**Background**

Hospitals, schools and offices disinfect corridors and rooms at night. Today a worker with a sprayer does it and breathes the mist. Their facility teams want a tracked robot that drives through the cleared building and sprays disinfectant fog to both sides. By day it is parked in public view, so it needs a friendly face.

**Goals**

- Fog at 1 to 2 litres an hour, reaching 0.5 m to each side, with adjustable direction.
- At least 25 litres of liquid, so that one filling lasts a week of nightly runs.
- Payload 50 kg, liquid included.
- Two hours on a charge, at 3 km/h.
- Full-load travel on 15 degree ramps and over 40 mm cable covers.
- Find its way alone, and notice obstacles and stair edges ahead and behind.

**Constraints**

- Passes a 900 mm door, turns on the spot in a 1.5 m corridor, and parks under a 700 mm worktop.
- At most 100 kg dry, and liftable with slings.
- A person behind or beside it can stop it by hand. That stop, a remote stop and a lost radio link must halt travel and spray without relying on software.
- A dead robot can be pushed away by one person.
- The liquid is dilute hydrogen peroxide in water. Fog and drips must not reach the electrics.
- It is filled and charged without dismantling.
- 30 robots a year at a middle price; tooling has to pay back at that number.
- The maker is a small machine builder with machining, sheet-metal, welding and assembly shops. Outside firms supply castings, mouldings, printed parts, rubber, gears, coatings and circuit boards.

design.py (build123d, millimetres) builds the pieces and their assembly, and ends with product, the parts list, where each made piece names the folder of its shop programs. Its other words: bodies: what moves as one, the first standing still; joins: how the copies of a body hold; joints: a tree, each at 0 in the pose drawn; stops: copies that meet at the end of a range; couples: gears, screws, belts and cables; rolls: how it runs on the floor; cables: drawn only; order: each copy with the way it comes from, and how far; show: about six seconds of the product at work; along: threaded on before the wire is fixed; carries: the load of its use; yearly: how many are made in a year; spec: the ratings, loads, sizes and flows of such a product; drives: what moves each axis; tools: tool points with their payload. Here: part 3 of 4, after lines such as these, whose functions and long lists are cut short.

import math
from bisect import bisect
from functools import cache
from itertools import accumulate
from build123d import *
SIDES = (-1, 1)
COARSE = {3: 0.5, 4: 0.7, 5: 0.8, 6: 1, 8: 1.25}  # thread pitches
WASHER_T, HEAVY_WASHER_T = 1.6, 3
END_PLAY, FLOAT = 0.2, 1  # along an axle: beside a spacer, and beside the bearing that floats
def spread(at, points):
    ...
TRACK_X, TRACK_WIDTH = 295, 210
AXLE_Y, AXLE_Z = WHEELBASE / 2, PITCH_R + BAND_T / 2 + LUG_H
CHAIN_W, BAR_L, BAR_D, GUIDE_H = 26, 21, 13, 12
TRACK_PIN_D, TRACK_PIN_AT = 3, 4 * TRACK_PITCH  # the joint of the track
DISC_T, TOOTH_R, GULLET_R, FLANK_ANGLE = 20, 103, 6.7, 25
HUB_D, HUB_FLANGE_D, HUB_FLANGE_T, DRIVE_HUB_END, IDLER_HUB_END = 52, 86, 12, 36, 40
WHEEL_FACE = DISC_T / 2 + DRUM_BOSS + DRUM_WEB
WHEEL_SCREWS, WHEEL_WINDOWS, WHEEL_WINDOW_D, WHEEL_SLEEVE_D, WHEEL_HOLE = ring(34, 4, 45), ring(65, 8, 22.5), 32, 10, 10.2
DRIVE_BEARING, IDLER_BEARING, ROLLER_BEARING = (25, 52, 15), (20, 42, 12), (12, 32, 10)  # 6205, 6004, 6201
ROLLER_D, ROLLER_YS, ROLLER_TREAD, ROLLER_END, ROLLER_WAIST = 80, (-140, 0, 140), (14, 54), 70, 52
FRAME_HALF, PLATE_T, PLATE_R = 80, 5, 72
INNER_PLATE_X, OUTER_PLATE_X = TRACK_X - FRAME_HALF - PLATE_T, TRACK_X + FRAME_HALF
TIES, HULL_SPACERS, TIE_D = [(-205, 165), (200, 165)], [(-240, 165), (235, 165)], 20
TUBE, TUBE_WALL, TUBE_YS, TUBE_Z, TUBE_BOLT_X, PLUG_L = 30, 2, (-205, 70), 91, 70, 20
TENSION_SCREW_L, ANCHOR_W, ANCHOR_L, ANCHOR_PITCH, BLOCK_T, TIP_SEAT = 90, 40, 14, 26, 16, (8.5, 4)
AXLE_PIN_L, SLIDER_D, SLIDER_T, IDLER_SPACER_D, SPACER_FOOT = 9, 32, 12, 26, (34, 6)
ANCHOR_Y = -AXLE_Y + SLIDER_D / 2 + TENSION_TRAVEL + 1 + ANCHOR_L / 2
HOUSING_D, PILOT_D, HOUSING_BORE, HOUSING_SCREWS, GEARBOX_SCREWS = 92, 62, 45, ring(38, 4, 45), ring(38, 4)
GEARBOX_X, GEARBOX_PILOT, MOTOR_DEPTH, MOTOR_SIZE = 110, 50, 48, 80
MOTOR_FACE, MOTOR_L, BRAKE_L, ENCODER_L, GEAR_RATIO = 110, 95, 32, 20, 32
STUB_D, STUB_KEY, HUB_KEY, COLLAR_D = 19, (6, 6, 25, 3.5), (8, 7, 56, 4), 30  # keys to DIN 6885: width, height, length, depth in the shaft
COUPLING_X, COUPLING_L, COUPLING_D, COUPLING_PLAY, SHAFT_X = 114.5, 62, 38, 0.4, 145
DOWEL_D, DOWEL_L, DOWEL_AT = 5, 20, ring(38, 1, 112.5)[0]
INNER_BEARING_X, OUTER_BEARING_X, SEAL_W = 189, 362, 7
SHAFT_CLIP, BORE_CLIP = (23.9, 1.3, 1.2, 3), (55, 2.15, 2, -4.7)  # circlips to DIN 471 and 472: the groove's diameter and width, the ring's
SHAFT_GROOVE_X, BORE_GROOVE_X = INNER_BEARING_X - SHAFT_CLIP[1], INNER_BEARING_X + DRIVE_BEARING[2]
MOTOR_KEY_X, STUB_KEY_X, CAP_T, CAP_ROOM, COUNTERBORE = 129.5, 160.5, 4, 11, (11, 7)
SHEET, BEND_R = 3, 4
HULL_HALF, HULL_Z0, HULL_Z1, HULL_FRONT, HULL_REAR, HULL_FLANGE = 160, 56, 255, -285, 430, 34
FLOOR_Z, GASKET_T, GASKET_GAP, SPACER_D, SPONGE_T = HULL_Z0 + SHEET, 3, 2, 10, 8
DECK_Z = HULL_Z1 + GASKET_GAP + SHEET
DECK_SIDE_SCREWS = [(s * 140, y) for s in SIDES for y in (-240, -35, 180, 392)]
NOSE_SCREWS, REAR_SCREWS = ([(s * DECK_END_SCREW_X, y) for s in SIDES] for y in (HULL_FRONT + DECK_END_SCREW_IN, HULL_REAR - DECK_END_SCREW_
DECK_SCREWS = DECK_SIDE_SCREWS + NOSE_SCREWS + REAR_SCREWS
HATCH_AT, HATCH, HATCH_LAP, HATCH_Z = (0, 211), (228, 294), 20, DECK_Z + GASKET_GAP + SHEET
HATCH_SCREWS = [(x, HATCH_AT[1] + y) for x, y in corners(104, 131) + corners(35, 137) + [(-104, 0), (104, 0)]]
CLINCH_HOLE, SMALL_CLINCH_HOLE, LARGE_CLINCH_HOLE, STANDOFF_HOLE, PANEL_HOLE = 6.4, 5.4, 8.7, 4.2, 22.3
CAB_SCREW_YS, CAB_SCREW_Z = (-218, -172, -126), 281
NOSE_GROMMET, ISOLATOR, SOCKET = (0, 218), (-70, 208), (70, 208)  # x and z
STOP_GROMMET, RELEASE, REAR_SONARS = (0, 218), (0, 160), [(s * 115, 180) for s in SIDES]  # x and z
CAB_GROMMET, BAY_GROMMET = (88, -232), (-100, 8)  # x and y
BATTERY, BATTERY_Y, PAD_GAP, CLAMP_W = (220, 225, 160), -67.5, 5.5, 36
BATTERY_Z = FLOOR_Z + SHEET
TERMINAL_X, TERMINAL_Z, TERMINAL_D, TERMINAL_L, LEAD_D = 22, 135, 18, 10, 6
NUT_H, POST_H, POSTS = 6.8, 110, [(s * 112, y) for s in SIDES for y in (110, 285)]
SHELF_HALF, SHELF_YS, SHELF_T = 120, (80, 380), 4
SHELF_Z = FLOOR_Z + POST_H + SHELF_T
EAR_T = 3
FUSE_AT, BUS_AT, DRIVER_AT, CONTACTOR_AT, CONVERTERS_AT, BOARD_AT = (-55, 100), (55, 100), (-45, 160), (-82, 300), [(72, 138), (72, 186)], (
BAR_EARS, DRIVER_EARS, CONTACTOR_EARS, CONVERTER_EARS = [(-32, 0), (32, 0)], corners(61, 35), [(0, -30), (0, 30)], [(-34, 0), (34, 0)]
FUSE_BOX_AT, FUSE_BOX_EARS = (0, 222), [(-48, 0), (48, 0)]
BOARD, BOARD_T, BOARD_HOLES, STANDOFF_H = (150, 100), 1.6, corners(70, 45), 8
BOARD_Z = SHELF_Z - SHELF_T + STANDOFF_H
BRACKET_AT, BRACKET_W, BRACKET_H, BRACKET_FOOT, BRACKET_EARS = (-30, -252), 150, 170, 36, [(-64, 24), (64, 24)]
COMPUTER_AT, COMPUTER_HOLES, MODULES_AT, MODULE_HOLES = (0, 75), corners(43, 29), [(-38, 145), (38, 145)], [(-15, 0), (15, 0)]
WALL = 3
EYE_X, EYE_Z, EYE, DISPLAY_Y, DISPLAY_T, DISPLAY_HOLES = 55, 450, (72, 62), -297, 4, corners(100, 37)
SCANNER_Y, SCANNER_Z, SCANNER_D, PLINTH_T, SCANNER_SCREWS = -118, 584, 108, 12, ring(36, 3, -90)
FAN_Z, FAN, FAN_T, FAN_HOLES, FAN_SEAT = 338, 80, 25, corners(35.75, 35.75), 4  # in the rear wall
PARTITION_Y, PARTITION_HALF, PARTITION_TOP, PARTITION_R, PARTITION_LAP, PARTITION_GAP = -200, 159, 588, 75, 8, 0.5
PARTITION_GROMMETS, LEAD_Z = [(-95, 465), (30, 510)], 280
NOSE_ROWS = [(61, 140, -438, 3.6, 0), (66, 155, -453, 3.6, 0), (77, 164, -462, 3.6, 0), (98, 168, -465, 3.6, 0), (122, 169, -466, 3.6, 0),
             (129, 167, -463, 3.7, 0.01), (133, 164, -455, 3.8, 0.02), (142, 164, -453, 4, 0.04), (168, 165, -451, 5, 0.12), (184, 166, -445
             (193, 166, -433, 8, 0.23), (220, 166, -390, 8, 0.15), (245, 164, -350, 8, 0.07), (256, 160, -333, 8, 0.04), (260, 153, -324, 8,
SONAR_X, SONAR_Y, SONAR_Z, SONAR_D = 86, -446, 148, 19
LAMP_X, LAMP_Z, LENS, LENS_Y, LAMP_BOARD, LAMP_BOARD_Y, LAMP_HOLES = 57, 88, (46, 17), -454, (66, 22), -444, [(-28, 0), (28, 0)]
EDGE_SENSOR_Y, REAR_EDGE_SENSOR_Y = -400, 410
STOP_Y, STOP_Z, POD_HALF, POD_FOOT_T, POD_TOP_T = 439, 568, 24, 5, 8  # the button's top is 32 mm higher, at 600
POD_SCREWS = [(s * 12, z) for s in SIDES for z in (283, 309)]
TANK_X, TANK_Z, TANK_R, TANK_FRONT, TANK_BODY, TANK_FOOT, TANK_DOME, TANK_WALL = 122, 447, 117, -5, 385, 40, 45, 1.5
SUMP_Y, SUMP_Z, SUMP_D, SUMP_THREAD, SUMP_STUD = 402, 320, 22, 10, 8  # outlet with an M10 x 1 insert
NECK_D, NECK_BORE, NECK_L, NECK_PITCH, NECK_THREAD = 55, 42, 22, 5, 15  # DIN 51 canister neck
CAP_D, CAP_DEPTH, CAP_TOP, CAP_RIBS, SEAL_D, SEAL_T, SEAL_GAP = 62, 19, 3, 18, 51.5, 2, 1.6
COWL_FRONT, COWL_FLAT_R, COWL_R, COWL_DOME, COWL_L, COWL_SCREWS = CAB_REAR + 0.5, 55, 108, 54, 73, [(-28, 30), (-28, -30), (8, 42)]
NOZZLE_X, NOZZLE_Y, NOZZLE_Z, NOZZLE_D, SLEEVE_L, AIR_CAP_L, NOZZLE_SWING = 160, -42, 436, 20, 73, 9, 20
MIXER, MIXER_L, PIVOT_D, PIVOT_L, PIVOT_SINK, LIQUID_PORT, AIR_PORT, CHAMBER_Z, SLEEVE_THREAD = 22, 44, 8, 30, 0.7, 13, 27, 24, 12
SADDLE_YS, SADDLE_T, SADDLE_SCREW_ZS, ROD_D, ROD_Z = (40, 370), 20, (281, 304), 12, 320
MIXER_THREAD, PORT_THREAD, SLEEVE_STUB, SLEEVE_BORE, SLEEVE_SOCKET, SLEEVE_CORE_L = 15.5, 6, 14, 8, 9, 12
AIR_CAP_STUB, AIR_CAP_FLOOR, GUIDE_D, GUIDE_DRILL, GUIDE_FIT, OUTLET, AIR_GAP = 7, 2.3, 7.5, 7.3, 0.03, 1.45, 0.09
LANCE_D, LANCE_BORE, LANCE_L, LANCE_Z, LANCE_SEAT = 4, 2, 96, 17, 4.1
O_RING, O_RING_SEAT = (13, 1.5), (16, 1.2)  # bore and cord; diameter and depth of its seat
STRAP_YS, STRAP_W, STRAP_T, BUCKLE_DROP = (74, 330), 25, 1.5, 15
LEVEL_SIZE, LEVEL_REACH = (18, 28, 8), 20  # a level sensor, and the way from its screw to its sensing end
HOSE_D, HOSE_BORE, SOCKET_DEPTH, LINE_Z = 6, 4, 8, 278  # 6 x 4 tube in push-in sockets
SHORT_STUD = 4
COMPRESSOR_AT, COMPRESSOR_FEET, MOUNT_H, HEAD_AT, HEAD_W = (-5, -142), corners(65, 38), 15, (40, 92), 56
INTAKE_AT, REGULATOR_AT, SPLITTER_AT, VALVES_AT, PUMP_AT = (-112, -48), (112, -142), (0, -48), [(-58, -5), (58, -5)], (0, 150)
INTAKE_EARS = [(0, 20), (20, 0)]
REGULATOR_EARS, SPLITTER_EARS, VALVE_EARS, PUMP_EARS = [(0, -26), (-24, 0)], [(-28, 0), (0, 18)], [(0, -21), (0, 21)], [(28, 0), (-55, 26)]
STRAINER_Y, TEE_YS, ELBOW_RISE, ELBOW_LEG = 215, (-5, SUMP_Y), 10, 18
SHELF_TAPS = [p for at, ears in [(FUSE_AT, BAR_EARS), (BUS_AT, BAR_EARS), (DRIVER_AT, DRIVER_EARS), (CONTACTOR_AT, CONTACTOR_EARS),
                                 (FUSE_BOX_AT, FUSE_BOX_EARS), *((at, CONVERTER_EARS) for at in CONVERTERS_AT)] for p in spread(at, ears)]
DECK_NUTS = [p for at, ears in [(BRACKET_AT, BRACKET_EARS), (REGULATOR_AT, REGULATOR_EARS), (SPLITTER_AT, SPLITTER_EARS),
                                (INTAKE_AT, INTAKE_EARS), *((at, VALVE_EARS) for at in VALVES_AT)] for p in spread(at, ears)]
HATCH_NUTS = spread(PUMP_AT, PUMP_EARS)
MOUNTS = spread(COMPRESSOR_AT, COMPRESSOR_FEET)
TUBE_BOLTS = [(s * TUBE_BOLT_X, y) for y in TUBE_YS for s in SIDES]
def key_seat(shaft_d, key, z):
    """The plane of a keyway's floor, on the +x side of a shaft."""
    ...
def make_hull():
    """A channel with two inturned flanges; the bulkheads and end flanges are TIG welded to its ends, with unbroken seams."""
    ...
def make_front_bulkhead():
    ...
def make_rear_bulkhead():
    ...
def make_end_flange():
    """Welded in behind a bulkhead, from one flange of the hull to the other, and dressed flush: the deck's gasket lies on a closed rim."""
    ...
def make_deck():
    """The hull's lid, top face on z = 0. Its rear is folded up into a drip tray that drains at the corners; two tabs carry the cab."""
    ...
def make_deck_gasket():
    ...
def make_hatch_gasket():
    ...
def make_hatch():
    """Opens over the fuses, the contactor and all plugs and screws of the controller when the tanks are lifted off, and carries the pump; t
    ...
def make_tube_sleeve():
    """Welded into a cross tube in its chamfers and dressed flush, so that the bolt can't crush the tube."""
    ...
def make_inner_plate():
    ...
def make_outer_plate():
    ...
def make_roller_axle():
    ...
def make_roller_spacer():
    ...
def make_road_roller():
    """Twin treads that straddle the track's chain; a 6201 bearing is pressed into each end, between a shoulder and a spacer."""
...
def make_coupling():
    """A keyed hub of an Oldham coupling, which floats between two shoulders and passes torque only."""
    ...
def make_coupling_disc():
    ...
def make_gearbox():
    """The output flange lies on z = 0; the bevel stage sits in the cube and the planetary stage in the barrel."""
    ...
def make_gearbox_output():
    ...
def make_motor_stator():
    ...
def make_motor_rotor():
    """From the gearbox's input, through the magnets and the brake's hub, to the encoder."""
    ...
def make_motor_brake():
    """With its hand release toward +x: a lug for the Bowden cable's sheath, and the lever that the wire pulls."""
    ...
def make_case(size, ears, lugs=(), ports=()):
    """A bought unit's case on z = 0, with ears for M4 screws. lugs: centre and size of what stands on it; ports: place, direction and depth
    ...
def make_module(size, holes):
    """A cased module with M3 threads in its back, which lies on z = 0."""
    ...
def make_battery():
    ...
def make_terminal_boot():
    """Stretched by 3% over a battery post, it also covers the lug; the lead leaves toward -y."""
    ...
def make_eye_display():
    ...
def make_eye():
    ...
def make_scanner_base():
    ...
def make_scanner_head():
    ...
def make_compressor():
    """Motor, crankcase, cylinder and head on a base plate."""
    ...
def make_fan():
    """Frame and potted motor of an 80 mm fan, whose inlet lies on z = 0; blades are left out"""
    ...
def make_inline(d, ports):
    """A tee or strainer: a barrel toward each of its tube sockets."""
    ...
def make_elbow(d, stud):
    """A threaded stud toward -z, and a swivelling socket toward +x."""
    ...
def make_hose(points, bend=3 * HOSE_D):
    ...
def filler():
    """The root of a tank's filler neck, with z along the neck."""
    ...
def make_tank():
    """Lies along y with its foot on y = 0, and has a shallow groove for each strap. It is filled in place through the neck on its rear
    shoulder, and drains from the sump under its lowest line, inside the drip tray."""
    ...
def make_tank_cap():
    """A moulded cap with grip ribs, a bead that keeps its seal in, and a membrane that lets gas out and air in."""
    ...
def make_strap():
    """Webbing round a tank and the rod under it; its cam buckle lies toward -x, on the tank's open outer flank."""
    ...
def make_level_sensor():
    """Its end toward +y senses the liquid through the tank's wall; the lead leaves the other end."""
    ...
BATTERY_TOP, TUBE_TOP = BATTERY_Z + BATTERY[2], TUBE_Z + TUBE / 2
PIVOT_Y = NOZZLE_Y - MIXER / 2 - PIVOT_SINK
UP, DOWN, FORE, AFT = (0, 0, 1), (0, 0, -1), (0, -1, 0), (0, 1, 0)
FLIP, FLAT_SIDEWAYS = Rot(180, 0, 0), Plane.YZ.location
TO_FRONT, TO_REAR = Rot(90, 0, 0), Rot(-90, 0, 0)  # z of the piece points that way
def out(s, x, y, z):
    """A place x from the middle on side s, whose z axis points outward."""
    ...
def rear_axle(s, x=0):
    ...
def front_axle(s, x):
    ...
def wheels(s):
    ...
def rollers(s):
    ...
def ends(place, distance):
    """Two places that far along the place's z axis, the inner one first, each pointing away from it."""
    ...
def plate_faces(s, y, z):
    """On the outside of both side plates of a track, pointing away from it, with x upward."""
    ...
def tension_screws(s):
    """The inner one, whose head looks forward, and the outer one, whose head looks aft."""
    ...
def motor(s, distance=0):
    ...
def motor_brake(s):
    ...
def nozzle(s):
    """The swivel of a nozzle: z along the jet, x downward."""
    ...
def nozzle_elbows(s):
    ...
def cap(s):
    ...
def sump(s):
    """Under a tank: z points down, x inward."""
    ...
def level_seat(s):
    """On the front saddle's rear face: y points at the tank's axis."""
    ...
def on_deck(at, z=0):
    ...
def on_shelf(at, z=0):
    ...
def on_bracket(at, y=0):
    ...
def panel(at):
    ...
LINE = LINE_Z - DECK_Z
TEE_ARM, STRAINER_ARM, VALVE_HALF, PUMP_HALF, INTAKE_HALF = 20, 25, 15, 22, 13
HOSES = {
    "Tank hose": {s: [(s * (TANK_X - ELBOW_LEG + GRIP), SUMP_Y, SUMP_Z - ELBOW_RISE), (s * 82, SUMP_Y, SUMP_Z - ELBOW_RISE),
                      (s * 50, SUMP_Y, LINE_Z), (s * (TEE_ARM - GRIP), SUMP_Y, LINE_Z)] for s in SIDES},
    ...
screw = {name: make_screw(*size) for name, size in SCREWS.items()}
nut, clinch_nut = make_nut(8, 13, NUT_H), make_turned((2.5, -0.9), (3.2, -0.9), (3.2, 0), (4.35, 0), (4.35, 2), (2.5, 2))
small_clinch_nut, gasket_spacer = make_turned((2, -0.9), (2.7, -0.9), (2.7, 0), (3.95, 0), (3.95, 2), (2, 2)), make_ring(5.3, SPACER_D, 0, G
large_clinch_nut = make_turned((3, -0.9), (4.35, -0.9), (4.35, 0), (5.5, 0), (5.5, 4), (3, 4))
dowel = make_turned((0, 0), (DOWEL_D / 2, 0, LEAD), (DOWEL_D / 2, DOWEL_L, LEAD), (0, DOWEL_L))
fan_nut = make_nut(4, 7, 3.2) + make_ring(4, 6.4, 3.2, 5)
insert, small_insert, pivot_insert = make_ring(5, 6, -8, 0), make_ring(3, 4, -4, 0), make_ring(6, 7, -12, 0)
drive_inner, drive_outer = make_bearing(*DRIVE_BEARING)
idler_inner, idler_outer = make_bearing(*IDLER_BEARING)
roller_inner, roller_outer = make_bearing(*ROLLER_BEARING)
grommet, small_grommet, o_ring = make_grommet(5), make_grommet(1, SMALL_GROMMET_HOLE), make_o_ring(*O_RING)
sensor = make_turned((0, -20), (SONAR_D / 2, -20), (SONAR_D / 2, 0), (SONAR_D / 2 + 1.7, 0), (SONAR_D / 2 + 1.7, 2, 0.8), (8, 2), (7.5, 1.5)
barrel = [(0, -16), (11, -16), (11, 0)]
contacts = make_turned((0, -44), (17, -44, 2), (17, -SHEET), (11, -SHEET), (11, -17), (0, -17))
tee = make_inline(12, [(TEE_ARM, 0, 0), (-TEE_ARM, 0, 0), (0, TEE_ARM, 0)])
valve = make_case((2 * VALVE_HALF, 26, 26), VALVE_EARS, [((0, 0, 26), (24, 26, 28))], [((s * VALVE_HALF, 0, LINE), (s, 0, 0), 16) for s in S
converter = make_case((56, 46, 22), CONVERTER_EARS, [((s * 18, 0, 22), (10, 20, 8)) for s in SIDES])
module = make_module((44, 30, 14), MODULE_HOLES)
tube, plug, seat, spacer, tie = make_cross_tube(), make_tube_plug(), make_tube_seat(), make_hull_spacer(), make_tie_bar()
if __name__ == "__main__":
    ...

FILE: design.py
    tube_sleeve, wheel_sleeve, idler_sleeve, end_flange = make_tube_sleeve(), make_wheel_sleeve(), make_idler_sleeve(), make_end_flange()
    inner_plate, outer_plate = make_inner_plate(), make_outer_plate()
    slider, anchor, tension_stop, tension_screw = make_tension_slider(), make_tension_anchor(), make_tension_stop(), make_screw("ISO4762", 8, TENSION_SCREW_L)
    roller, roller_axle, roller_spacer = make_road_roller(), make_roller_axle(), make_roller_spacer()
    idler_axle, idler_spacer, idler_hub, guide_disc = make_idler_axle(), make_idler_spacer(), make_idler_hub(), make_guide_disc()
    drum, sprocket, clamp_ring, drive_hub = make_drum(), make_sprocket(), make_clamp_ring(), make_drive_hub()
    bell, inner_housing, outer_housing, bearing_cap = make_bell_housing(), make_inner_housing(), make_outer_housing(), make_bearing_cap()
    shaft, drive_spacer, end_washer = make_drive_shaft(), make_drive_spacer(), make_end_washer()
    shaft_clip, bore_clip = make_circlip(*SHAFT_CLIP), make_circlip(*BORE_CLIP)
    coupling, coupling_disc = make_coupling(), make_coupling_disc()
    gearbox, output, stator, rotor = make_gearbox(), make_gearbox_output(), make_motor_stator(), make_motor_rotor()
    brake, encoder = make_motor_brake(), make_turned((5.1, 0), (22, 0), (22, ENCODER_L, 2), (0, ENCODER_L), (0, ENCODER_L - 4), (5.1, ENCODER_L - 4))
    stub_key, hub_key, lip_seal = make_key(*STUB_KEY), make_key(*HUB_KEY), make_ring(COLLAR_D - 0.8, DRIVE_BEARING[1] + 0.3, 0, SEAL_W)
    band, chain, track_pin, boot = make_track_band(), make_track_chain(), make_track_pin(), make_terminal_boot()
    clamp, pad, post, standoff = make_battery_clamp(), make_battery_pad(), make_nut(5, 8, POST_H), make_ring(3, STANDOFF_HOLE, 0, STANDOFF_H)
    lens, lamp_board, eye = make_lamp_lens(), make_lamp_board(), make_eye()
    saddle, rod, tank, strap, level = make_saddle(), make_strap_rod(), make_tank(), make_strap(), make_level_sensor()
    tank_cap, cap_seal = make_tank_cap(), make_ring(NECK_BORE - 4, SEAL_D, CAP_DEPTH - SEAL_T, CAP_DEPTH)
    elbow, sump_elbow = make_elbow(5, SHORT_STUD), make_elbow(SUMP_THREAD, SUMP_STUD)
    valve_hose, lance, air_cap = make_hose(HOSES["Valve hose"]), make_nozzle_lance(), make_air_cap()
    mount = make_turned((0, -6), (2.5, -6), (2.5, 0), (9, 0), (8, MOUNT_H / 2), (9, MOUNT_H), (2.5, MOUNT_H), (2.5, MOUNT_H - 7), (0, MOUNT_H - 7))
    nozzle_body, tip, nozzle_sleeve, pivot_screw = make_nozzle_body(), make_nozzle_tip(), make_nozzle_sleeve(), make_pivot_screw()
    disc_springs = make_ring(8.2, 16, PIVOT_SINK + MIXER, PIVOT_L - WASHER_T)
    washer, rod_washer, heavy_washer = make_ring(8.4, 16, 0, WASHER_T), make_ring(6.4, 18, 0, WASHER_T), make_ring(6.4, 17, 0, HEAVY_WASHER_T)
    lamps = [Pos(s * LAMP_X, LAMP_BOARD_Y, LAMP_Z) for s in SIDES]
    display, board = Pos(0, DISPLAY_Y, EYE_Z) * TO_FRONT, Pos(*BOARD_AT, BOARD_Z)
    scanner = Pos(0, SCANNER_Y, SCANNER_Z)
    cowl_screws = [Pos(s * (TANK_X + x), COWL_FRONT, TANK_Z + z) * TO_REAR for s in SIDES for x, z in COWL_SCREWS]
    stop_seat, fan_seat = Pos(0, STOP_Y, STOP_Z), Pos(0, COWL_FRONT, FAN_Z) * TO_REAR
    tie_ends = [face for s in SIDES for p in TIES for face in plate_faces(s, *p)]
    spacer_ends = [out(s, INNER_PLATE_X + PLATE_T, *p) for s in SIDES for p in HULL_SPACERS]
    cab_screws = [out(s, HULL_HALF, y, CAB_SCREW_Z) for s in SIDES for y in CAB_SCREW_YS]
    pivots = [Pos(s * NOZZLE_X, PIVOT_Y, NOZZLE_Z) * TO_REAR for s in SIDES]
    levels = [level_seat(s) for s in SIDES]
    rods = [Pos(s * TANK_X, sum(SADDLE_YS) / 2, ROD_Z) * TO_REAR for s in SIDES]
    rod_ends = [end for place in rods for end in ends(place, (SADDLE_YS[1] - SADDLE_YS[0] + SADDLE_T) / 2)]

    assembly = Compound(children=[
        make_hull(),  # Hull-1
        Pos(0, HULL_FRONT, 0) * make_front_bulkhead(),  # Front bulkhead-1
        Pos(0, HULL_REAR, 0) * Rot(0, 0, 180) * make_rear_bulkhead(),  # Rear bulkhead-1
        *[Pos(0, y, HULL_Z1) * Rot(0, 0, turn) * end_flange for y, turn in ((HULL_FRONT, 0), (HULL_REAR, 180))],  # End flange
        *[out(s, HULL_HALF - SHEET, *p) * FLIP * large_clinch_nut for s in SIDES for p in HULL_SPACERS],  # Large clinch nut
        *[Pos(*p, HULL_Z1 - SHEET) * FLIP * clinch_nut for p in DECK_SCREWS],  # Clinch nut
        *[Pos(0, y, TUBE_Z) * tube for y in TUBE_YS],  # Cross tube
        *[out(s, OUTER_PLATE_X, y, TUBE_Z) * plug for y in TUBE_YS for s in SIDES],  # Tube plug
        *[Pos(*p, TUBE_Z - TUBE / 2) * tube_sleeve for p in TUBE_BOLTS],  # Tube sleeve

        Pos(0, BATTERY_Y, FLOOR_Z) * make_battery_tray(),  # Battery tray-1
        *[Pos(*p, BATTERY_Z) * seat for p in TUBE_BOLTS],  # Tube seat
        *[Pos(*p, HULL_Z0) * FLIP * screw["Tube bolt"] for p in TUBE_BOLTS],  # Tube bolt
        *[Pos(*p, TUBE_TOP) * nut for p in TUBE_BOLTS],  # Tube nut
        *[rear_axle(s, GEARBOX_X) * gearbox for s in SIDES],  # Gearbox
        *[rear_axle(s, GEARBOX_X) * output for s in SIDES],  # Gearbox output
        *[motor(s) * stator for s in SIDES],  # Motor stator
        *[motor(s) * rotor for s in SIDES],  # Motor rotor
        *[motor_brake(s) * brake for s in SIDES],  # Motor brake
        *[motor(s, MOTOR_L + BRAKE_L) * encoder for s in SIDES],  # Motor encoder
        *[rear_axle(s) * bell for s in SIDES],  # Bell housing
        *[rear_axle(s, HULL_HALF - SHEET - 7) * Pos(*p) * screw["Gearbox screw"] for s in SIDES for p in GEARBOX_SCREWS],  # Gearbox screw
        *[rear_axle(s) * key_seat(STUB_D, STUB_KEY, x).location * stub_key for s in SIDES for x in (MOTOR_KEY_X, STUB_KEY_X)],  # Coupling key
        *[place * coupling for s in SIDES for place in (rear_axle(s, COUPLING_X), rear_axle(s, COUPLING_X + COUPLING_L) * FLIP)],  # Coupling
        *[rear_axle(s, COUPLING_X + COUPLING_L / 2) * coupling_disc for s in SIDES],  # Coupling disc
        *[rear_axle(s) * inner_housing for s in SIDES],  # Inner housing
        *[rear_axle(s, HULL_HALF - DOWEL_L / 2) * Pos(*DOWEL_AT) * dowel for s in SIDES],  # Housing dowel
        *[rear_axle(s, x) * drive_inner for s in SIDES for x in (INNER_BEARING_X, OUTER_BEARING_X)],  # Drive bearing inner
        *[rear_axle(s, x) * drive_outer for s in SIDES for x in (INNER_BEARING_X, OUTER_BEARING_X)],  # Drive bearing outer
        *[rear_axle(s, SHAFT_GROOVE_X) * shaft_clip for s in SIDES],  # Shaft circlip
        *[rear_axle(s, BORE_GROOVE_X + BORE_CLIP[1]) * FLIP * bore_clip for s in SIDES],  # Bore circlip
        *[rear_axle(s, INNER_PLATE_X + PLATE_T - SEAL_W) * lip_seal for s in SIDES],  # Lip seal
        *[rear_axle(s, INNER_PLATE_X + PLATE_T) * Pos(*p) * screw["Housing screw"] for s in SIDES for p in HOUSING_SCREWS],  # Housing screw
        *[rear_axle(s) * shaft for s in SIDES],  # Drive shaft
        *[rear_axle(s) * key_seat(DRIVE_BEARING[0], HUB_KEY, TRACK_X).location * hub_key for s in SIDES],  # Hub key
        *[rear_axle(s, TRACK_X) * drive_hub for s in SIDES],  # Drive hub
        *[rear_axle(s, TRACK_X) * sprocket for s in SIDES],  # Sprocket
        *[end * drum for s in SIDES for wheel in wheels(s) for end in ends(wheel, DISC_T / 2)],  # Drum
        *[wheel * Pos(*p, -WHEEL_FACE) * wheel_sleeve for s in SIDES for wheel in wheels(s) for p in WHEEL_SCREWS],  # Wheel sleeve
        *[wheel * Pos(0, 0, WHEEL_FACE) * clamp_ring for s in SIDES for wheel in wheels(s)],  # Clamp ring
        *[wheel * Pos(*p, WHEEL_FACE + SHEET) * screw["Wheel screw"] for s in SIDES for wheel in wheels(s) for p in WHEEL_SCREWS],  # Wheel screw
        *[rear_axle(s, TRACK_X + DRIVE_HUB_END) * drive_spacer for s in SIDES],  # Drive spacer
        *[rear_axle(s) * outer_housing for s in SIDES],  # Outer housing
        *[rear_axle(s, OUTER_BEARING_X + DRIVE_BEARING[2]) * end_washer for s in SIDES],  # End washer
        *[rear_axle(s, OUTER_BEARING_X + DRIVE_BEARING[2] + SHEET) * screw["Shaft screw"] for s in SIDES],  # Shaft screw
        *[rear_axle(s) * bearing_cap for s in SIDES],  # Bearing cap
        *[rear_axle(s, OUTER_PLATE_X + PLATE_T + CAP_T) * Pos(*p) * screw["Cap screw"] for s in SIDES for p in HOUSING_SCREWS],  # Cap screw
        *[Pos(s * (INNER_PLATE_X + PLATE_T / 2) - PLATE_T / 2, 0, 0) * FLAT_SIDEWAYS * inner_plate for s in SIDES],  # Inner plate
        *[Pos(s * (OUTER_PLATE_X + PLATE_T / 2) - PLATE_T / 2, 0, 0) * FLAT_SIDEWAYS * outer_plate for s in SIDES],  # Outer plate
        *[out(s, HULL_HALF, *p) * spacer for s in SIDES for p in HULL_SPACERS],  # Hull spacer
        *[end * heavy_washer for end in spacer_ends],  # Spacer washer
        *[end * Pos(0, 0, HEAVY_WASHER_T) * screw["Spacer screw"] for end in spacer_ends],  # Spacer screw
        *[out(s, TRACK_X, *p) * tie for s in SIDES for p in TIES],  # Tie bar
        *[end * washer for end in tie_ends],  # Tie washer
        *[end * Pos(0, 0, WASHER_T) * screw["Tie screw"] for end in tie_ends],  # Tie screw
        *[out(s, OUTER_PLATE_X + PLATE_T, y, TUBE_Z) * screw["Plate screw"] for s in SIDES for y in TUBE_YS],  # Plate screw
        *[place * roller_axle for s in SIDES for place in rollers(s)],  # Roller axle
        *[place * roller for s in SIDES for place in rollers(s)],  # Road roller
        *[end * roller_inner for s in SIDES for place in rollers(s) for end in ends(place, ROLLER_END - ROLLER_BEARING[2])],  # Roller bearing inner
        *[end * roller_outer for s in SIDES for place in rollers(s) for end in ends(place, ROLLER_END - ROLLER_BEARING[2])],  # Roller bearing outer
        *[end * roller_spacer for s in SIDES for place in rollers(s) for end in ends(place, ROLLER_END + END_PLAY / 2)],  # Roller spacer
        *[end * screw["Axle screw"] for s in SIDES for place in rollers(s) for end in ends(place, FRAME_HALF + PLATE_T)],  # Axle screw
        *[front_axle(s, TRACK_X) * idler_axle for s in SIDES],  # Idler axle
        *[front_axle(s, TRACK_X) * idler_hub for s in SIDES],  # Idler hub
        *[front_axle(s, TRACK_X) * guide_disc for s in SIDES],  # Guide disc
        *[end * idler_inner for s in SIDES for end in ends(front_axle(s, TRACK_X), IDLER_HUB_END - IDLER_BEARING[2])],  # Idler bearing inner
        *[end * idler_outer for s in SIDES for end in ends(front_axle(s, TRACK_X), IDLER_HUB_END - IDLER_BEARING[2])],  # Idler bearing outer
        *[end * FLIP * idler_spacer for s in SIDES for end in ends(front_axle(s, TRACK_X), FRAME_HALF)],  # Idler spacer
        *[front_axle(s, TRACK_X - IDLER_HUB_END + IDLER_BEARING[2]) * idler_sleeve for s in SIDES],  # Idler sleeve
        *[front_axle(s, OUTER_PLATE_X + PLATE_T) * slider for s in SIDES],  # Tension slider
        *[front_axle(s, OUTER_PLATE_X + PLATE_T + SLIDER_T) * screw["Lock bolt"] for s in SIDES],  # Lock bolt
        *[plate_faces(s, ANCHOR_Y, AXLE_Z)[1] * anchor for s in SIDES],  # Tension anchor
        *[out(s, INNER_PLATE_X, ANCHOR_Y, AXLE_Z) * Rot(0, 180, 0) * tension_stop for s in SIDES],  # Tension stop
        *[face * Pos(k * ANCHOR_PITCH / 2, 0, -PLATE_T) * FLIP * screw["Anchor screw"]
          for s in SIDES for face in plate_faces(s, ANCHOR_Y, AXLE_Z) for k in SIDES],  # Anchor screw
        *[place * tension_screw for s in SIDES for place in tension_screws(s)],  # Tension screw
        *[Pos(s * (TRACK_X + k * (TRACK_WIDTH + CHAIN_W) / 4), 0, AXLE_Z) * band for s in SIDES for k in SIDES],  # Track band
        *[Pos(s * TRACK_X, 0, AXLE_Z) * chain for s in SIDES],  # Track chain
        *[Pos(s * TRACK_X, 0, AXLE_Z) * track_place(TRACK_PIN_AT) * track_pin for s in SIDES],  # Track pin
        Pos(0, BATTERY_Y, BATTERY_Z) * make_battery(),  # Battery-1
        *[Pos(s * TERMINAL_X, BATTERY_Y + BATTERY[1] / 2, BATTERY_Z + TERMINAL_Z) * TO_REAR * boot for s in SIDES],  # Terminal boot
        *[Pos(s * TUBE_BOLT_X, BATTERY_Y, TUBE_TOP + NUT_H) * clamp for s in SIDES],  # Battery clamp
        *[Pos(s * TUBE_BOLT_X, BATTERY_Y, BATTERY_TOP + PAD_GAP) * pad for s in SIDES],  # Battery pad
        *[Pos(*p, TUBE_TOP + NUT_H + SHEET) * nut for p in TUBE_BOLTS],  # Clamp nut
        *[Pos(*p, FLOOR_Z) * post for p in POSTS],  # Shelf post
        *[Pos(*p, HULL_Z0) * FLIP * screw["Post screw"] for p in POSTS],  # Post screw
        *[on_shelf(p) * screw["Post screw"] for p in POSTS],  # Post screw
        Pos(0, 0, SHELF_Z) * make_shelf(),  # Shelf-1
        on_shelf(FUSE_AT) * make_case((50, 24, 20), BAR_EARS, [((s * 15, 0, 20), (10, 10)) for s in SIDES]),  # Main fuse-1
        on_shelf(BUS_AT) * make_case((50, 24, 20), BAR_EARS, [((x, 0, 20), (10, 10)) for x in (-16, 0, 16)]),  # Minus bar-1
        on_shelf(DRIVER_AT) * make_case((110, 90, 22), DRIVER_EARS, [((0, s * 36, 22), (100, 12, 8)) for s in SIDES]
                                        + [((x, 0, 22), (2, 50, 8)) for x in range(-48, 49, 8)]),  # Motor driver-1
        on_shelf(CONTACTOR_AT) * make_case((44, 48, 12), CONTACTOR_EARS, [((0, 0, 12), (42, 22))] + [((0, s * 11, 34), (10, 8)) for s in SIDES]),  # Contactor-1
        on_shelf(FUSE_BOX_AT) * make_case((84, 22, 22), FUSE_BOX_EARS, [((0, 0, 22), (78, 10, 8))]),  # Fuse and relay box-1
        on_shelf(CONVERTERS_AT[0]) * converter,  # Converter 12 V-1
        on_shelf(CONVERTERS_AT[1]) * converter,  # Converter 5 V-1
        *[on_shelf(p, EAR_T) * screw["Shelf screw"] for p in SHELF_TAPS],  # Shelf screw
        *[on_shelf(p, -SHELF_T) * standoff for p in spread(BOARD_AT, BOARD_HOLES)],  # Board standoff
        board * make_controller_board(),  # Controller board-1
        *[board * Pos(*p, BOARD_T) * screw["Board screw"] for p in BOARD_HOLES],  # Board screw
        panel(ISOLATOR) * make_turned(*barrel, (20, 0), (20, 6, 1), (12, 6), (12, 24, 3), (0, 24)),  # Isolator knob-1
        panel(ISOLATOR) * contacts,  # Isolator switch-1
        panel(SOCKET) * make_turned(*barrel, (15, 0), (15, 12, 2), (0, 12)),  # Charge socket-1
        panel(SOCKET) * contacts,  # Socket terminals-1
        panel(RELEASE) * make_turned(*barrel, (15, 0), (15, 3), (5, 3), (5, 20), (17, 22), (17, 30, 2), (0, 30)),  # Release knob-1
        panel(RELEASE) * contacts,  # Release splitter-1
        panel(STOP_GROMMET) * small_grommet,  # Small grommet-1
        Pos(NOSE_GROMMET[0], HULL_FRONT, NOSE_GROMMET[1]) * TO_FRONT * grommet,  # Grommet-1
        make_nose(),  # Nose-1
        *[on_deck(p, WALL) * screw["Upper nose screw"] for p in NOSE_SCREWS],  # Upper nose screw
        *[Pos(*p, HULL_Z0 - WALL) * FLIP * screw["Lower nose screw"] for p in NOSE_SCREWS],  # Lower nose screw
        *[Pos(s * SONAR_X, SONAR_Y, SONAR_Z) * TO_FRONT * sensor for s in SIDES],  # Sonar
        Pos(0, EDGE_SENSOR_Y, NOSE_ROWS[0][0]) * FLIP * sensor,  # Edge sensor-1
        *[panel(at) * sensor for at in REAR_SONARS],  # Sonar
        Pos(0, REAR_EDGE_SENSOR_Y, HULL_Z0) * FLIP * sensor,  # Edge sensor-2
        *[Pos(s * LAMP_X, LENS_Y, LAMP_Z) * TO_FRONT * lens for s in SIDES],  # Lamp lens
        *[lamp * Pos(0, BOARD_T, 0) * TO_FRONT * lamp_board for lamp in lamps],  # Lamp board
        *[lamp * Pos(x, 0, 0) * TO_REAR * small_insert for lamp in lamps for x, _ in LAMP_HOLES],  # Small insert
        *[lamp * Pos(x, BOARD_T, 0) * TO_REAR * screw["Board screw"] for lamp in lamps for x, _ in LAMP_HOLES],  # Board screw
        Pos(0, 0, HULL_Z1) * make_deck_gasket(),  # Deck gasket-1
        Pos(0, 0, DECK_Z) * make_deck(),  # Deck-1
        *[Pos(*p, HULL_Z1) * gasket_spacer for p in DECK_SCREWS],  # Gasket spacer
        *[on_deck(p) * screw["Deck screw"] for p in DECK_SIDE_SCREWS + REAR_SCREWS],  # Deck screw
        *[place * Pos(0, 0, -SHEET) * FLIP * clinch_nut for place in cab_screws],  # Clinch nut
        *[on_deck(p, -SHEET) * FLIP * clinch_nut for p in MOUNTS + HATCH_SCREWS],  # Clinch nut
        *[Pos(*p, FLOOR_Z) * clinch_nut for p in NOSE_SCREWS],  # Clinch nut
        *[panel(at) * Pos(0, 0, -SHEET) * FLIP * clinch_nut for at in POD_SCREWS],  # Clinch nut
        *[on_deck(p, -SHEET) * FLIP * small_clinch_nut for p in DECK_NUTS],  # Small clinch nut
        on_deck(BAY_GROMMET) * grommet,  # Grommet-2
        on_deck(CAB_GROMMET) * make_grommet(6),  # Cab grommet-1
        Pos(0, 0, DECK_Z) * make_hatch_gasket(),  # Hatch gasket-1
        *[on_deck(p) * gasket_spacer for p in HATCH_SCREWS],  # Gasket spacer
        Pos(0, 0, HATCH_Z) * make_hatch(),  # Hatch-1
        *[Pos(*p, HATCH_Z - SHEET) * FLIP * small_clinch_nut for p in HATCH_NUTS],  # Small clinch nut
        *[Pos(*p, HATCH_Z) * screw["Hatch screw"] for p in HATCH_SCREWS],  # Hatch screw
        stop_seat * make_turned(*barrel, (15, 0), (15, 10), (9, 10), (9, 18), (20, 18), (20, 25), (14, 30), (0, 32)),  # Stop button-1
        stop_seat * contacts,  # Stop contacts-1
        make_stop_pod(),  # Stop pod-1
        *[panel(at) * Pos(0, 0, POD_FOOT_T) * screw["Pod screw"] for at in POD_SCREWS],  # Pod screw
        on_deck(BRACKET_AT) * make_computer_bracket(),  # Computer bracket-1
        on_bracket(COMPUTER_AT) * TO_REAR * make_module((110, 84, 30), COMPUTER_HOLES),  # Computer-1
        on_bracket(MODULES_AT[0]) * TO_REAR * module,  # Radio-1
        on_bracket(MODULES_AT[1]) * TO_REAR * module,  # Inertial sensor-1
        *[on_bracket(p, -SHEET) * TO_FRONT * screw["Module screw"]
          for p in spread(COMPUTER_AT, COMPUTER_HOLES) + [q for at in MODULES_AT for q in spread(at, MODULE_HOLES)]],  # Module screw
        *[on_deck(p) * mount for p in MOUNTS],  # Vibration mount
        on_deck(COMPRESSOR_AT, MOUNT_H) * make_compressor(),  # Compressor-1
        *[on_deck(p, MOUNT_H + 4) * screw["Mount screw"] for p in MOUNTS],  # Mount screw
        on_deck(REGULATOR_AT) * make_case((36, 36, 50), REGULATOR_EARS, [((22, 0, 14), (14, 24, 24))],
                                          [((0, 0, 50), UP, 51 - LINE), ((0, 18, LINE), AFT, 19)]),  # Air regulator-1
        on_deck(SPLITTER_AT) * make_case((40, 20, 32), SPLITTER_EARS, [], [((20, 0, LINE), (1, 0, 0), 32)]
                                         + [((s * 8, 0, 32), UP, 33 - LINE) for s in SIDES]),  # Air splitter-1
        on_deck(INTAKE_AT) * make_case((24, 2 * INTAKE_HALF, 36), INTAKE_EARS, [((0, 0, 36), (22, 8))],
                                       [((0, s * INTAKE_HALF, LINE), (0, s, 0), INTAKE_HALF + 1) for s in SIDES]),  # Intake filter-1
        Pos(*PUMP_AT, HATCH_Z) * make_case((40, 2 * PUMP_HALF, 42), PUMP_EARS, [((-45, 0, 0), (50, 40, 38))],
                                           [((0, s * PUMP_HALF, LINE_Z - HATCH_Z), (0, s, 0), 23) for s in SIDES]),  # Pump-1
        *[on_deck(at) * valve for at in VALVES_AT],  # Liquid valve
        *[on_deck(p, EAR_T) * screw["Fitting screw"] for p in DECK_NUTS],  # Fitting screw
        *[Pos(*p, HATCH_Z + EAR_T) * screw["Fitting screw"] for p in HATCH_NUTS],  # Fitting screw
        Pos(0, STRAINER_Y, LINE_Z) * make_inline(22, [(0, s * STRAINER_ARM, 0) for s in SIDES]),  # Strainer-1
        *[Pos(0, y, LINE_Z) * Rot(0, 0, turn) * tee for y, turn in zip(TEE_YS, (0, 180))],  # Tee
        *[Pos(0, TEE_YS[0], LINE_Z) * Rot(0, 0, turn) * valve_hose for turn in (180, 0)],  # Valve hose
        make_hose(HOSES["Pump hose"]),  # Pump hose-1
        make_hose(HOSES["Strainer hose"]),  # Strainer hose-1
        make_hose(HOSES["Suction hose"]),  # Suction hose-1
        make_hose(HOSES["Tank hose"][-1]),  # Left tank hose-1
        make_hose(HOSES["Tank hose"][1]),  # Right tank hose-1
        make_hose(HOSES["Intake hose"]),  # Intake hose-1
        make_hose(HOSES["Compressor hose"], 40),  # Compressor hose-1
        make_hose(HOSES["Air hose"]),  # Air hose-1
        *[Pos(0, y, DECK_Z) * TO_FRONT * saddle for y in SADDLE_YS],  # Saddle
        *[out(s, HULL_HALF, y, z) * screw["Saddle screw"] for s in SIDES for y in SADDLE_YS for z in SADDLE_SCREW_ZS],  # Saddle screw
        *[place * level for place in levels],  # Level sensor
        *[place * Pos(0, 0, LEVEL_SIZE[2]) * screw["Saddle screw"] for place in levels],  # Saddle screw
        *[place * rod for place in rods],  # Strap rod
        *[end * rod_washer for end in rod_ends],  # Rod washer
        *[end * Pos(0, 0, WASHER_T) * screw["Rod screw"] for end in rod_ends],  # Rod screw
        make_cab(),  # Cab-1
        Pos(0, PARTITION_Y, 0) * TO_FRONT * make_cab_partition(),  # Cab partition-1
        *[Pos(x, PARTITION_Y, z) * TO_REAR * small_grommet for x, z in PARTITION_GROMMETS],  # Small grommet
        *[place * Pos(0, 0, 3.5) * screw["Cab screw"] for place in cab_screws],  # Cab screw
        fan_seat * Pos(0, 0, -FAN_SEAT) * FLIP * make_fan(),  # Cab fan-1
        *[fan_seat * Pos(*p) * screw["Fan screw"] for p in FAN_HOLES],  # Fan screw
        *[fan_seat * Pos(*p, -FAN_SEAT - FAN_T) * FLIP * fan_nut for p in FAN_HOLES],  # Fan nut
        make_face_mask(),  # Face mask-1
        make_window(),  # Window-1
        display * make_eye_display(),  # Eye display-1
        *[display * Pos(s * EYE_X, 0, 0) * eye for s in SIDES],  # Eye LED matrix
        *[display * Pos(*p) * FLIP * small_insert for p in DISPLAY_HOLES],  # Small insert
        *[display * Pos(*p, -DISPLAY_T) * FLIP * screw["Module screw"] for p in DISPLAY_HOLES],  # Module screw
        scanner * make_scanner_base(),  # Scanner base-1
        scanner * make_scanner_head(),  # Scanner head-1
        *[scanner * Pos(*p, -PLINTH_T) * FLIP * screw["Scanner screw"] for p in SCANNER_SCREWS],  # Scanner screw
        Pos(-TANK_X, COWL_FRONT, TANK_Z) * make_left_cowl(),  # Left cowl-1
        Pos(TANK_X, COWL_FRONT, TANK_Z) * make_right_cowl(),  # Right cowl-1
        *[place * insert for place in cowl_screws],  # Shell insert
        *[place * Pos(0, 0, WALL) * screw["Shell screw"] for place in cowl_screws],  # Shell screw
        *[place * pivot_insert for place in pivots],  # Pivot insert
        *[place * pivot_screw for place in pivots],  # Pivot screw
        *[place * disc_springs for place in pivots],  # Disc spring stack
        *[place * Pos(0, 0, PIVOT_L - WASHER_T) * washer for place in pivots],  # Pivot washer
        *[nozzle(s) * nozzle_body for s in SIDES],  # Nozzle body
        *[nozzle(s) * Pos(0, 0, LANCE_Z) * lance for s in SIDES],  # Nozzle lance
        *[nozzle(s) * Pos(0, 0, LANCE_Z + LANCE_L) * tip for s in SIDES],  # Nozzle tip
        *[nozzle(s) * Pos(0, 0, z - O_RING_SEAT[1] / 2) * o_ring for s in SIDES for z in (MIXER_L, MIXER_L + SLEEVE_L)],  # Sleeve O-ring
        *[nozzle(s) * Pos(0, 0, MIXER_L) * nozzle_sleeve for s in SIDES],  # Nozzle sleeve
        *[nozzle(s) * Pos(0, 0, MIXER_L + SLEEVE_L) * air_cap for s in SIDES],  # Air cap
        *[place * elbow for s in SIDES for place in nozzle_elbows(s)],  # Elbow
        *[Pos(s * TANK_X, TANK_FRONT, TANK_Z) * tank for s in SIDES],  # Tank
        *[Pos(s * TANK_X, y, TANK_Z) * TO_FRONT * Rot(0, 90 + 90 * s, 0) * strap for s in SIDES for y in STRAP_YS],  # Tank strap
        *[cap(s) * tank_cap for s in SIDES],  # Tank cap
        *[cap(s) * cap_seal for s in SIDES],  # Cap seal
        *[sump(s) * sump_elbow for s in SIDES],  # Sump elbow
    ])

# ---------------------------------------------------------------- The product

HAND = {-1: "left", 1: "right"}


def copies(name, *numbers):
    return [f"{name}-{n}" for n in numbers]


def span(name, first, last):
    return copies(name, *range(first, last + 1))


def side(s, name, each=1):
    """The copies of a piece on one side; the left ones come first."""
    return span(name, 1, each) if s < 0 else span(name, each + 1, 2 * each)


def one(s, name, each=1, which=0):
    return side(s, name, each)[which]


def made(name, material, finish, **more):
    return {name: {"folder": name.lower().replace(" ", "_"), "material": material, "finish": finish, **more}}


def bought(name, what, finish, grams=None, **more):
    return {name: {"bought": what, "finish": finish, **({"grams": grams} if grams else {}), **more}}


def thread(male, d, start, end, pitch=None):
    return {"male": male, "d": d, "pitch": pitch or COARSE[d], "from": list(start), "to": list(end)}


def tapped(d, points, z0, z1):
    return [thread(False, d, (*p, z0), (*p, z1)) for p in points]


SHEET_ALLOY, BAR_ALLOY, STAINLESS, ACETAL = "aluminium 5052-H32", "aluminium 6061-T6", "stainless steel 304", "acetal (POM)"
WHITE, BLACK, ANODISED = "#f2f2f2 paint", "black plastic", "#303236 anodised aluminium"
GEARMOTOR = "brushless motor 24 V 350 W 3000 rpm with right-angle planetary gearbox 32:1, 2 Nm brake with hand release and 1024 pulse encoder"
TRACK = "rubber track 210 x 25.4 x 80 on a steel drive chain, with connecting link and hinge lacing"
OLDHAM = "Oldham coupling 38 x 62, steel and bronze, keyed bores 19, 40 Nm rated and 80 peak, 0.5 mm offset"
VENT_CAP = "ribbed screw cap DIN 51, HDPE, with captive EPDM seal and two-way PTFE degassing membrane"
RELEASE_CABLE = "twist-lock pull knob 22 mm with two Bowden cables and a two-pole switch 24 V 6 A that opens as it is pulled"
STOP_SWITCH = "latching emergency stop switch 22 mm in a sealed housing, two channels, 24 V 6 A, IP67"
SCANNER, DISPLAY = "laser scanner 360 degrees with spindle motor, 5 V 2 W, IP65", "blue LED matrix display 12 V 6 W, potted, IP65"
BARREL, BARREL_NUT = [thread(True, 22, (0, 0, 0), (0, 0, -16), 1)], [thread(False, 22, (0, 0, -SHEET), (0, 0, -17), 1)]
PIECES = {}

for entry in [
    *(made(name, SHEET_ALLOY, WHITE) for name in ("Hull", "Front bulkhead", "Rear bulkhead", "End flange", "Deck", "Hatch", "Battery clamp")),
    *(made(name, SHEET_ALLOY, "aluminium") for name in ("Battery tray", "Shelf", "Computer bracket")),
    *(made(name, "foam", "black foam") for name in ("Deck gasket", "Hatch gasket", "Battery pad")),
    *(made(name, "mild steel S235", "black paint") for name in ("Cross tube", "Tube plug", "Tube sleeve")),
    *(made(name, BAR_ALLOY, ANODISED) for name in ("Inner plate", "Outer plate", "Inner housing", "Outer housing", "Bearing cap", "Hull spacer", "Tie bar", "Tension stop")),
    made("Tension anchor", BAR_ALLOY, ANODISED, threads=[thread(False, 8, *((0, s * ANCHOR_L / 2, BLOCK_T / 2) for s in SIDES))]),
    *(made(name, BAR_ALLOY, "aluminium") for name in ("Tube seat", "Bell housing")),
    *(made(name, BAR_ALLOY, "anodised aluminium") for name in ("Drive hub", "Idler hub", "Drive spacer", "Idler spacer", "Idler sleeve", "Roller spacer", "Strap rod")),
    *(made(name, STAINLESS, "stainless steel") for name in ("Drive shaft", "Idler axle", "Roller axle", "Clamp ring", "End washer", "Tension slider", "Wheel sleeve")),
    *(made(name, ACETAL, BLACK) for name in ("Drum", "Sprocket", "Guide disc", "Road roller")),
    made("Nozzle sleeve", "stainless steel 316", "blackened steel", threads=[thread(True, SLEEVE_THREAD, (0, 0, -2), (0, 0, -SLEEVE_STUB), 1),
         thread(False, SLEEVE_THREAD, (0, 0, SLEEVE_L - O_RING_SEAT[1]), (0, 0, SLEEVE_L - SLEEVE_SOCKET), 1)]),
    made("Air cap", "stainless steel 316", "blackened steel", threads=[thread(True, SLEEVE_THREAD, (0, 0, -2), (0, 0, -AIR_CAP_STUB), 1)]),
    *(made(name, "PA12", WHITE) for name in ("Nose", "Cab", "Left cowl", "Right cowl")),
    made("Face mask", "PA12", "#0c0c0c paint"),
    made("Cab partition", "ABS", BLACK),
    made("Stop pod", "PA12", "#e8c020 paint"),
    made("Window", "acrylic", "#404040 clear plastic"),
    made("Lamp lens", "acrylic", "#f4f8ff plastic"),
    made("Saddle", "HDPE", "white plastic"),
    made("Nozzle body", "stainless steel 316", "stainless steel", threads=[thread(False, SLEEVE_THREAD, (0, 0, MIXER_L - O_RING_SEAT[1]), (0, 0, MIXER_L - MIXER_THREAD), 1)]),
    *(made(name, "stainless steel 316", "stainless steel") for name in ("Nozzle lance", "Nozzle tip")),
    made("Controller board", "FR4", "green"),
    made("Lamp board", "FR4", "white"),
    *({name: {"bought": f"{standard} {'M' * (standard != 'TAPPING')}{d}x{length}", "finish": "stainless steel"}} for name, (standard, d, length) in SCREWS.items()),
    *({name: {"bought": what, "finish": "stainless steel"}} for name, what in [("Tube nut", "ISO4032 M8"), ("Clamp nut", "ISO4032 M8"), ("Tie washer", "ISO7089 M8"),
                                                                               ("Housing dowel", f"ISO2338 {DOWEL_D}x{DOWEL_L}")]),
    *({name: {"bought": what}} for name, what in [("Clinch nut", "CLINCH M5"), ("Small clinch nut", "CLINCH M4"), ("Large clinch nut", "CLINCH M6"),
                                                  ("Fan nut", "ISO10511 M4"), ("Board standoff", "STANDOFF M3x8"), ("Shell insert", "INSERT M5x8"),
                                                  ("Small insert", "INSERT M3x4"), ("Pivot insert", "INSERT M6x12"), ("Pivot washer", "ISO7089 M8")]),
    *({f"{name} bearing {which}": {"bought": f"BEARING {number}"}} for name, number in (("Drive", 6205), ("Idler", 6004), ("Roller", 6201)) for which in ("inner", "outer")),
    bought("Sleeve O-ring", "ORING 13x1.5", "black rubber", material="rubber FKM"),
    bought("Disc spring stack", "8 disc springs DIN 2093 B16 in series, 8.4 mm free, 410 N at 5.7 mm", "stainless steel", 6),
    bought("Gasket spacer", "spacer washer 5.3 x 10 x 2", "stainless steel", 1),
    bought("Rod washer", "large washer ISO 7093 for M6", "stainless steel", 3),
    bought("Spacer washer", "heavy washer DIN 7349 for M6, 6.4 x 17 x 3", "stainless steel", 5),
    bought("Tension screw", f"socket head cap screw M8 x {TENSION_SCREW_L}, threaded to the head, with nylon patch", "stainless steel", 36,
           threads=[thread(True, 8, (0, 0, 0), (0, 0, -TENSION_SCREW_L))]),
    bought("Pivot screw", "shoulder screw ISO 7379 8 x 30, M6", "stainless steel", 20, threads=[thread(True, 6, (0, 0, 0), (0, 0, -11))]),
    bought("Coupling key", "parallel key DIN 6885 A 6 x 6 x 25", "steel", 7),
    bought("Hub key", "parallel key DIN 6885 A 8 x 7 x 56", "steel", 24),
    bought("Shaft circlip", "circlip DIN 471 25 x 1.2", "blackened steel", 2, material="spring steel", flexible=True),
    bought("Bore circlip", "circlip DIN 472 52 x 2", "blackened steel", 8, material="spring steel", flexible=True),
    bought("Coupling", OLDHAM, "blackened steel", 180),
    bought("Coupling disc", OLDHAM, "bronze", 30),
    bought("Lip seal", "radial shaft seal 30 x 52 x 7", "black rubber", 14, material="rubber NBR"),
    bought("Grommet", "slit sealing grommet for a 32 mm hole, 5 cables of 4 mm", "black rubber", 8, material="rubber EPDM"),
    bought("Cab grommet", "slit sealing grommet for a 32 mm hole, 6 cables of 4 mm", "black rubber", 8, material="rubber EPDM"),
    bought("Small grommet", "slit sealing grommet for a 12 mm hole, 1 cable of 4 mm", "black rubber", 2, material="rubber EPDM"),
    bought("Terminal boot", "insulating boot for an 18 mm battery post", "black rubber", 4, material="rubber EPDM"),
    bought("Shelf post", "hexagon spacer M5 x 110", "aluminium", 12, threads=tapped(5, [(0, 0)], 0, 15) + tapped(5, [(0, 0)], POST_H, POST_H - 15)),
    bought("Gearbox", GEARMOTOR, "aluminium", 2300, threads=tapped(6, GEARBOX_SCREWS, 0, -12)),
    bought("Gearbox output", GEARMOTOR, "steel", 600),
    bought("Motor stator", GEARMOTOR, "black paint", 1500),
    bought("Motor rotor", GEARMOTOR, "steel", 600),
    bought("Motor brake", GEARMOTOR, "zinc steel", 450),
    bought("Motor encoder", GEARMOTOR, BLACK, 50),
    bought("Track band", TRACK, "#1c1c1c rubber", 2150, material="rubber"),
    bought("Track chain", TRACK, "zinc steel", 2100),
    bought("Track pin", TRACK, "stainless steel", 12),
    bought("Battery", "LiFePO4 battery 25.6 V 40 Ah with 100 A BMS protection and thermistor", "#2a4d8f plastic", 9000),
    bought("Main fuse", "fuse 60 A in holder", BLACK, 60),
    bought("Fuse and relay box", "box with blade fuses 15 A, 7.5 A and 7.5 A and a relay 24 V 20 A", BLACK, 110),
    bought("Cab fan", "potted fan 80 x 80 x 25, 12 V 2 W, IP68, 25 m3/h through its slots", BLACK, 95),
    bought("Minus bar", "bus bar 100 A", BLACK, 70),
    bought("Motor driver", "dual brushless motor driver 24 V, 2 x 20 A, 40 A peak", ANODISED, 420),
    bought("Contactor", "DC contactor 24 V 100 A", BLACK, 220),
    bought("Converter 12 V", "DC-DC converter 24 V to 12 V 3 A", "aluminium", 90),
    bought("Converter 5 V", "DC-DC converter 24 V to 5 V 6 A", "aluminium", 90),
    bought("Isolator knob", "battery isolator switch 100 A", "#c0281e plastic", 30, threads=BARREL),
    bought("Isolator switch", "battery isolator switch 100 A", BLACK, 70, threads=BARREL_NUT),
    bought("Charge socket", "charge socket 29 V 10 A with cap", BLACK, 25, threads=BARREL),
    bought("Socket terminals", "charge socket 29 V 10 A with cap", BLACK, 25, threads=BARREL_NUT),
    bought("Stop button", STOP_SWITCH, "#d01818 plastic", 30, threads=BARREL),
    bought("Stop contacts", STOP_SWITCH, "#e8c020 plastic", 40, threads=BARREL_NUT),
    bought("Release knob", RELEASE_CABLE, BLACK, 40, threads=BARREL),
    bought("Release splitter", RELEASE_CABLE, BLACK, 60, threads=BARREL_NUT),
    bought("Sonar", "ultrasonic range sensor 5 V, IP67", BLACK, 12),
    bought("Edge sensor", "optical floor sensor 5 V, IP67", BLACK, 12),
    bought("Level sensor", "capacitive level sensor 5 V", BLACK, 10),
    bought("Computer", "fanless Linux computer 5 V 15 W in a sealed finned case, IP65", ANODISED, 330, threads=tapped(3, COMPUTER_HOLES, 0, 7)),
    bought("Radio", "radio module 5 V, IP65, with a two-channel stop relay 24 V 6 A that opens on command or when the link is lost", BLACK, 25,
           threads=tapped(3, MODULE_HOLES, 0, 7)),
    bought("Inertial sensor", "inertial sensor module 5 V, potted, IP67", "#c86a1e plastic", 25, threads=tapped(3, MODULE_HOLES, 0, 7)),
    bought("Eye display", DISPLAY, BLACK, 110),
    bought("Eye LED matrix", DISPLAY, "#2418ff plastic", 30),
    bought("Scanner base", SCANNER, BLACK, 130, threads=tapped(3, SCANNER_SCREWS, 0, 8)),
    bought("Scanner head", SCANNER, BLACK, 60),
    bought("Compressor", "oil-free air compressor with enclosed brushless motor 24 V 120 W, IP54, 22 L/min at 2 bar", "aluminium", 2200),
    bought("Vibration mount", "rubber mount 18 x 15, M5", "black rubber", 12, threads=[thread(True, 5, (0, 0, 0), (0, 0, -6))] + tapped(5, [(0, 0)], MOUNT_H, MOUNT_H - 7)),
    bought("Air regulator", "air regulator, preset to 2 bar, with relief valve and sealed pressure switch", BLACK, 160),
    bought("Intake filter", "air intake filter and mist trap, 6 mm ports", BLACK, 30),
    bought("Air splitter", "push-in manifold, 3 x 6 mm", "#2f55b4 plastic", 30),
    bought("Pump", "diaphragm metering pump 24 V 6 W, 0 to 6 L/h, with relief at 4 bar", "#d8d8d0 plastic", 210),
    bought("Liquid valve", "solenoid valve 24 V 4 W, normally closed, PVDF", BLACK, 90),
    bought("Strainer", "in-line strainer 100 mesh, PP", "#d8d8d0 plastic", 20),
    bought("Tee", "self-sealing push-in tee 6 mm, PP", "#d8d8d0 plastic", 6),
    bought("Elbow", "push-in elbow M5 x 6 mm, stainless 316", "stainless steel", 8, threads=[thread(True, 5, (0, 0, 0), (0, 0, -SHORT_STUD))]),
    bought("Sump elbow", "self-sealing push-in elbow M10 x 1 x 6 mm with sealing ring, stainless 316", "stainless steel", 22,
           threads=[thread(True, SUMP_THREAD, (0, 0, 0), (0, 0, -SUMP_STUD), 1)]),
    *(bought(f"{name} hose", f"soft polyolefin tube 6 x 4 that bends to R15, {name.lower()} line", "#e6eef2 plastic", material="LDPE", flexible=True)
      for name in ("Valve", "Pump", "Strainer", "Suction", "Left tank", "Right tank", "Intake", "Air")),
    bought("Compressor hose", "PTFE tube 6 x 4, for hot air", "#e6eef2 plastic", material="PTFE", flexible=True),
    bought("Tank", "horizontal sprayer tank 15 L, blown HDPE, with DIN 51 filler neck and M10 x 1 outlet", "#a9bbe2 plastic", 620, material="HDPE",
           threads=[thread(True, NECK_D, *((filler() * Pos(0, 0, NECK_L + SEAL_GAP - CAP_DEPTH + z)).position for z in (-2, NECK_THREAD - 1)), NECK_PITCH),
                    thread(False, SUMP_THREAD, *((0, SUMP_Y - TANK_FRONT, SUMP_Z - TANK_Z + z) for z in (0, SUMP_STUD)), 1)]),
    bought("Tank cap", VENT_CAP, "#a9bbe2 plastic", 20, material="HDPE", threads=[thread(False, NECK_D, (0, 0, 0), (0, 0, NECK_THREAD), NECK_PITCH)]),
    bought("Cap seal", VENT_CAP, "black rubber", 2, material="rubber EPDM"),
    bought("Tank strap", "webbing strap 25 mm with cam buckle", "#a9bbe2 fabric", 45, material="fabric"),
]:
    PIECES.update(entry)

BODIES, JOINTS, COUPLES, STOPS, DRIVES = {"hull": ["Hull-1"]}, [], [], [], []
# Every screw into metal goes in with threadlocker, which also seals those through the hull and the deck. All ball bearings are sealed (2RS).
# The tension screws only set the idler; once the lock bolt is tight, its clamp carries the track's pull.
JOINS = [["Front bulkhead-1", "Hull-1", "weld"], ["Rear bulkhead-1", "Hull-1", "weld"],
         *([f"End flange-{k}", plate, "weld"] for k, end in ((1, "Front"), (2, "Rear")) for plate in ("Hull-1", f"{end} bulkhead-1")),
         *([part, f"Cross tube-{k // 2 + 1}", "weld"] for name in ("Tube plug", "Tube sleeve") for k, part in enumerate(span(name, 1, 4))),
         ["Grommet-1", "Front bulkhead-1", "snap"], ["Grommet-2", "Deck-1", "snap"], ["Cab grommet-1", "Deck-1", "snap"],
         *([part, wall, "snap"] for part, wall in zip(span("Small grommet", 1, 3), ("Rear bulkhead-1", "Cab partition-1", "Cab partition-1"))),
         *([boot, "Battery-1", "press"] for boot in span("Terminal boot", 1, 2)),
         *([nut, "Hull-1", "press"] for nut in span("Large clinch nut", 1, 4)),
         *([nut, sheet, "press"] for nut, sheet in zip(span("Clinch nut", 1, 38),
                                                       ["Hull-1"] * 8 + ["End flange-1"] * 2 + ["End flange-2"] * 2 + ["Deck-1"] * 20 + ["Hull-1"] * 2 + ["Deck-1"] * 4)),
         *([nut, sheet, "press"] for nut, sheet in zip(span("Small clinch nut", 1, 14), ["Deck-1"] * 12 + ["Hatch-1"] * 2)),
         *([standoff, "Shelf-1", "press"] for standoff in span("Board standoff", 1, 4)),
         *([insert, "Cab-1", "press"] for insert in span("Shell insert", 1, 6)),
         *([insert, shell, "press"] for insert, shell in zip(span("Small insert", 1, 8), ["Nose-1"] * 4 + ["Face mask-1"] * 4)),
         *([part, "Nose-1", "glue"] for part in ("Sonar-1", "Sonar-2", "Edge sensor-1", "Lamp lens-1", "Lamp lens-2")),
         ["Sonar-3", "Rear bulkhead-1", "glue"], ["Sonar-4", "Rear bulkhead-1", "glue"], ["Edge sensor-2", "Hull-1", "glue"],
         ["Face mask-1", "Cab-1", "glue"], ["Cab partition-1", "Cab-1", "glue"], ["Window-1", "Face mask-1", "glue"],
         *([f"{hose} hose-1", end, "press"] for hose, pair in [("Pump", ("Pump-1", "Tee-1")), ("Strainer", ("Pump-1", "Strainer-1")), ("Suction", ("Strainer-1", "Tee-2")),
                                                               ("Left tank", ("Tee-2", "Sump elbow-1")), ("Right tank", ("Tee-2", "Sump elbow-2")),
                                                               ("Intake", ("Intake filter-1", "Compressor-1")), ("Compressor", ("Compressor-1", "Air regulator-1")),
                                                               ("Air", ("Air regulator-1", "Air splitter-1"))] for end in pair)]


def joint(name, kind, on, members, at, axis, **more):
    BODIES[name] = members
    JOINTS.append({"name": name, "type": kind, "on": on, "moves": name, "at": list(at), "axis": list(axis), **more})


TURNS = 360 / COARSE[8]  # degrees of a tension screw for each mm
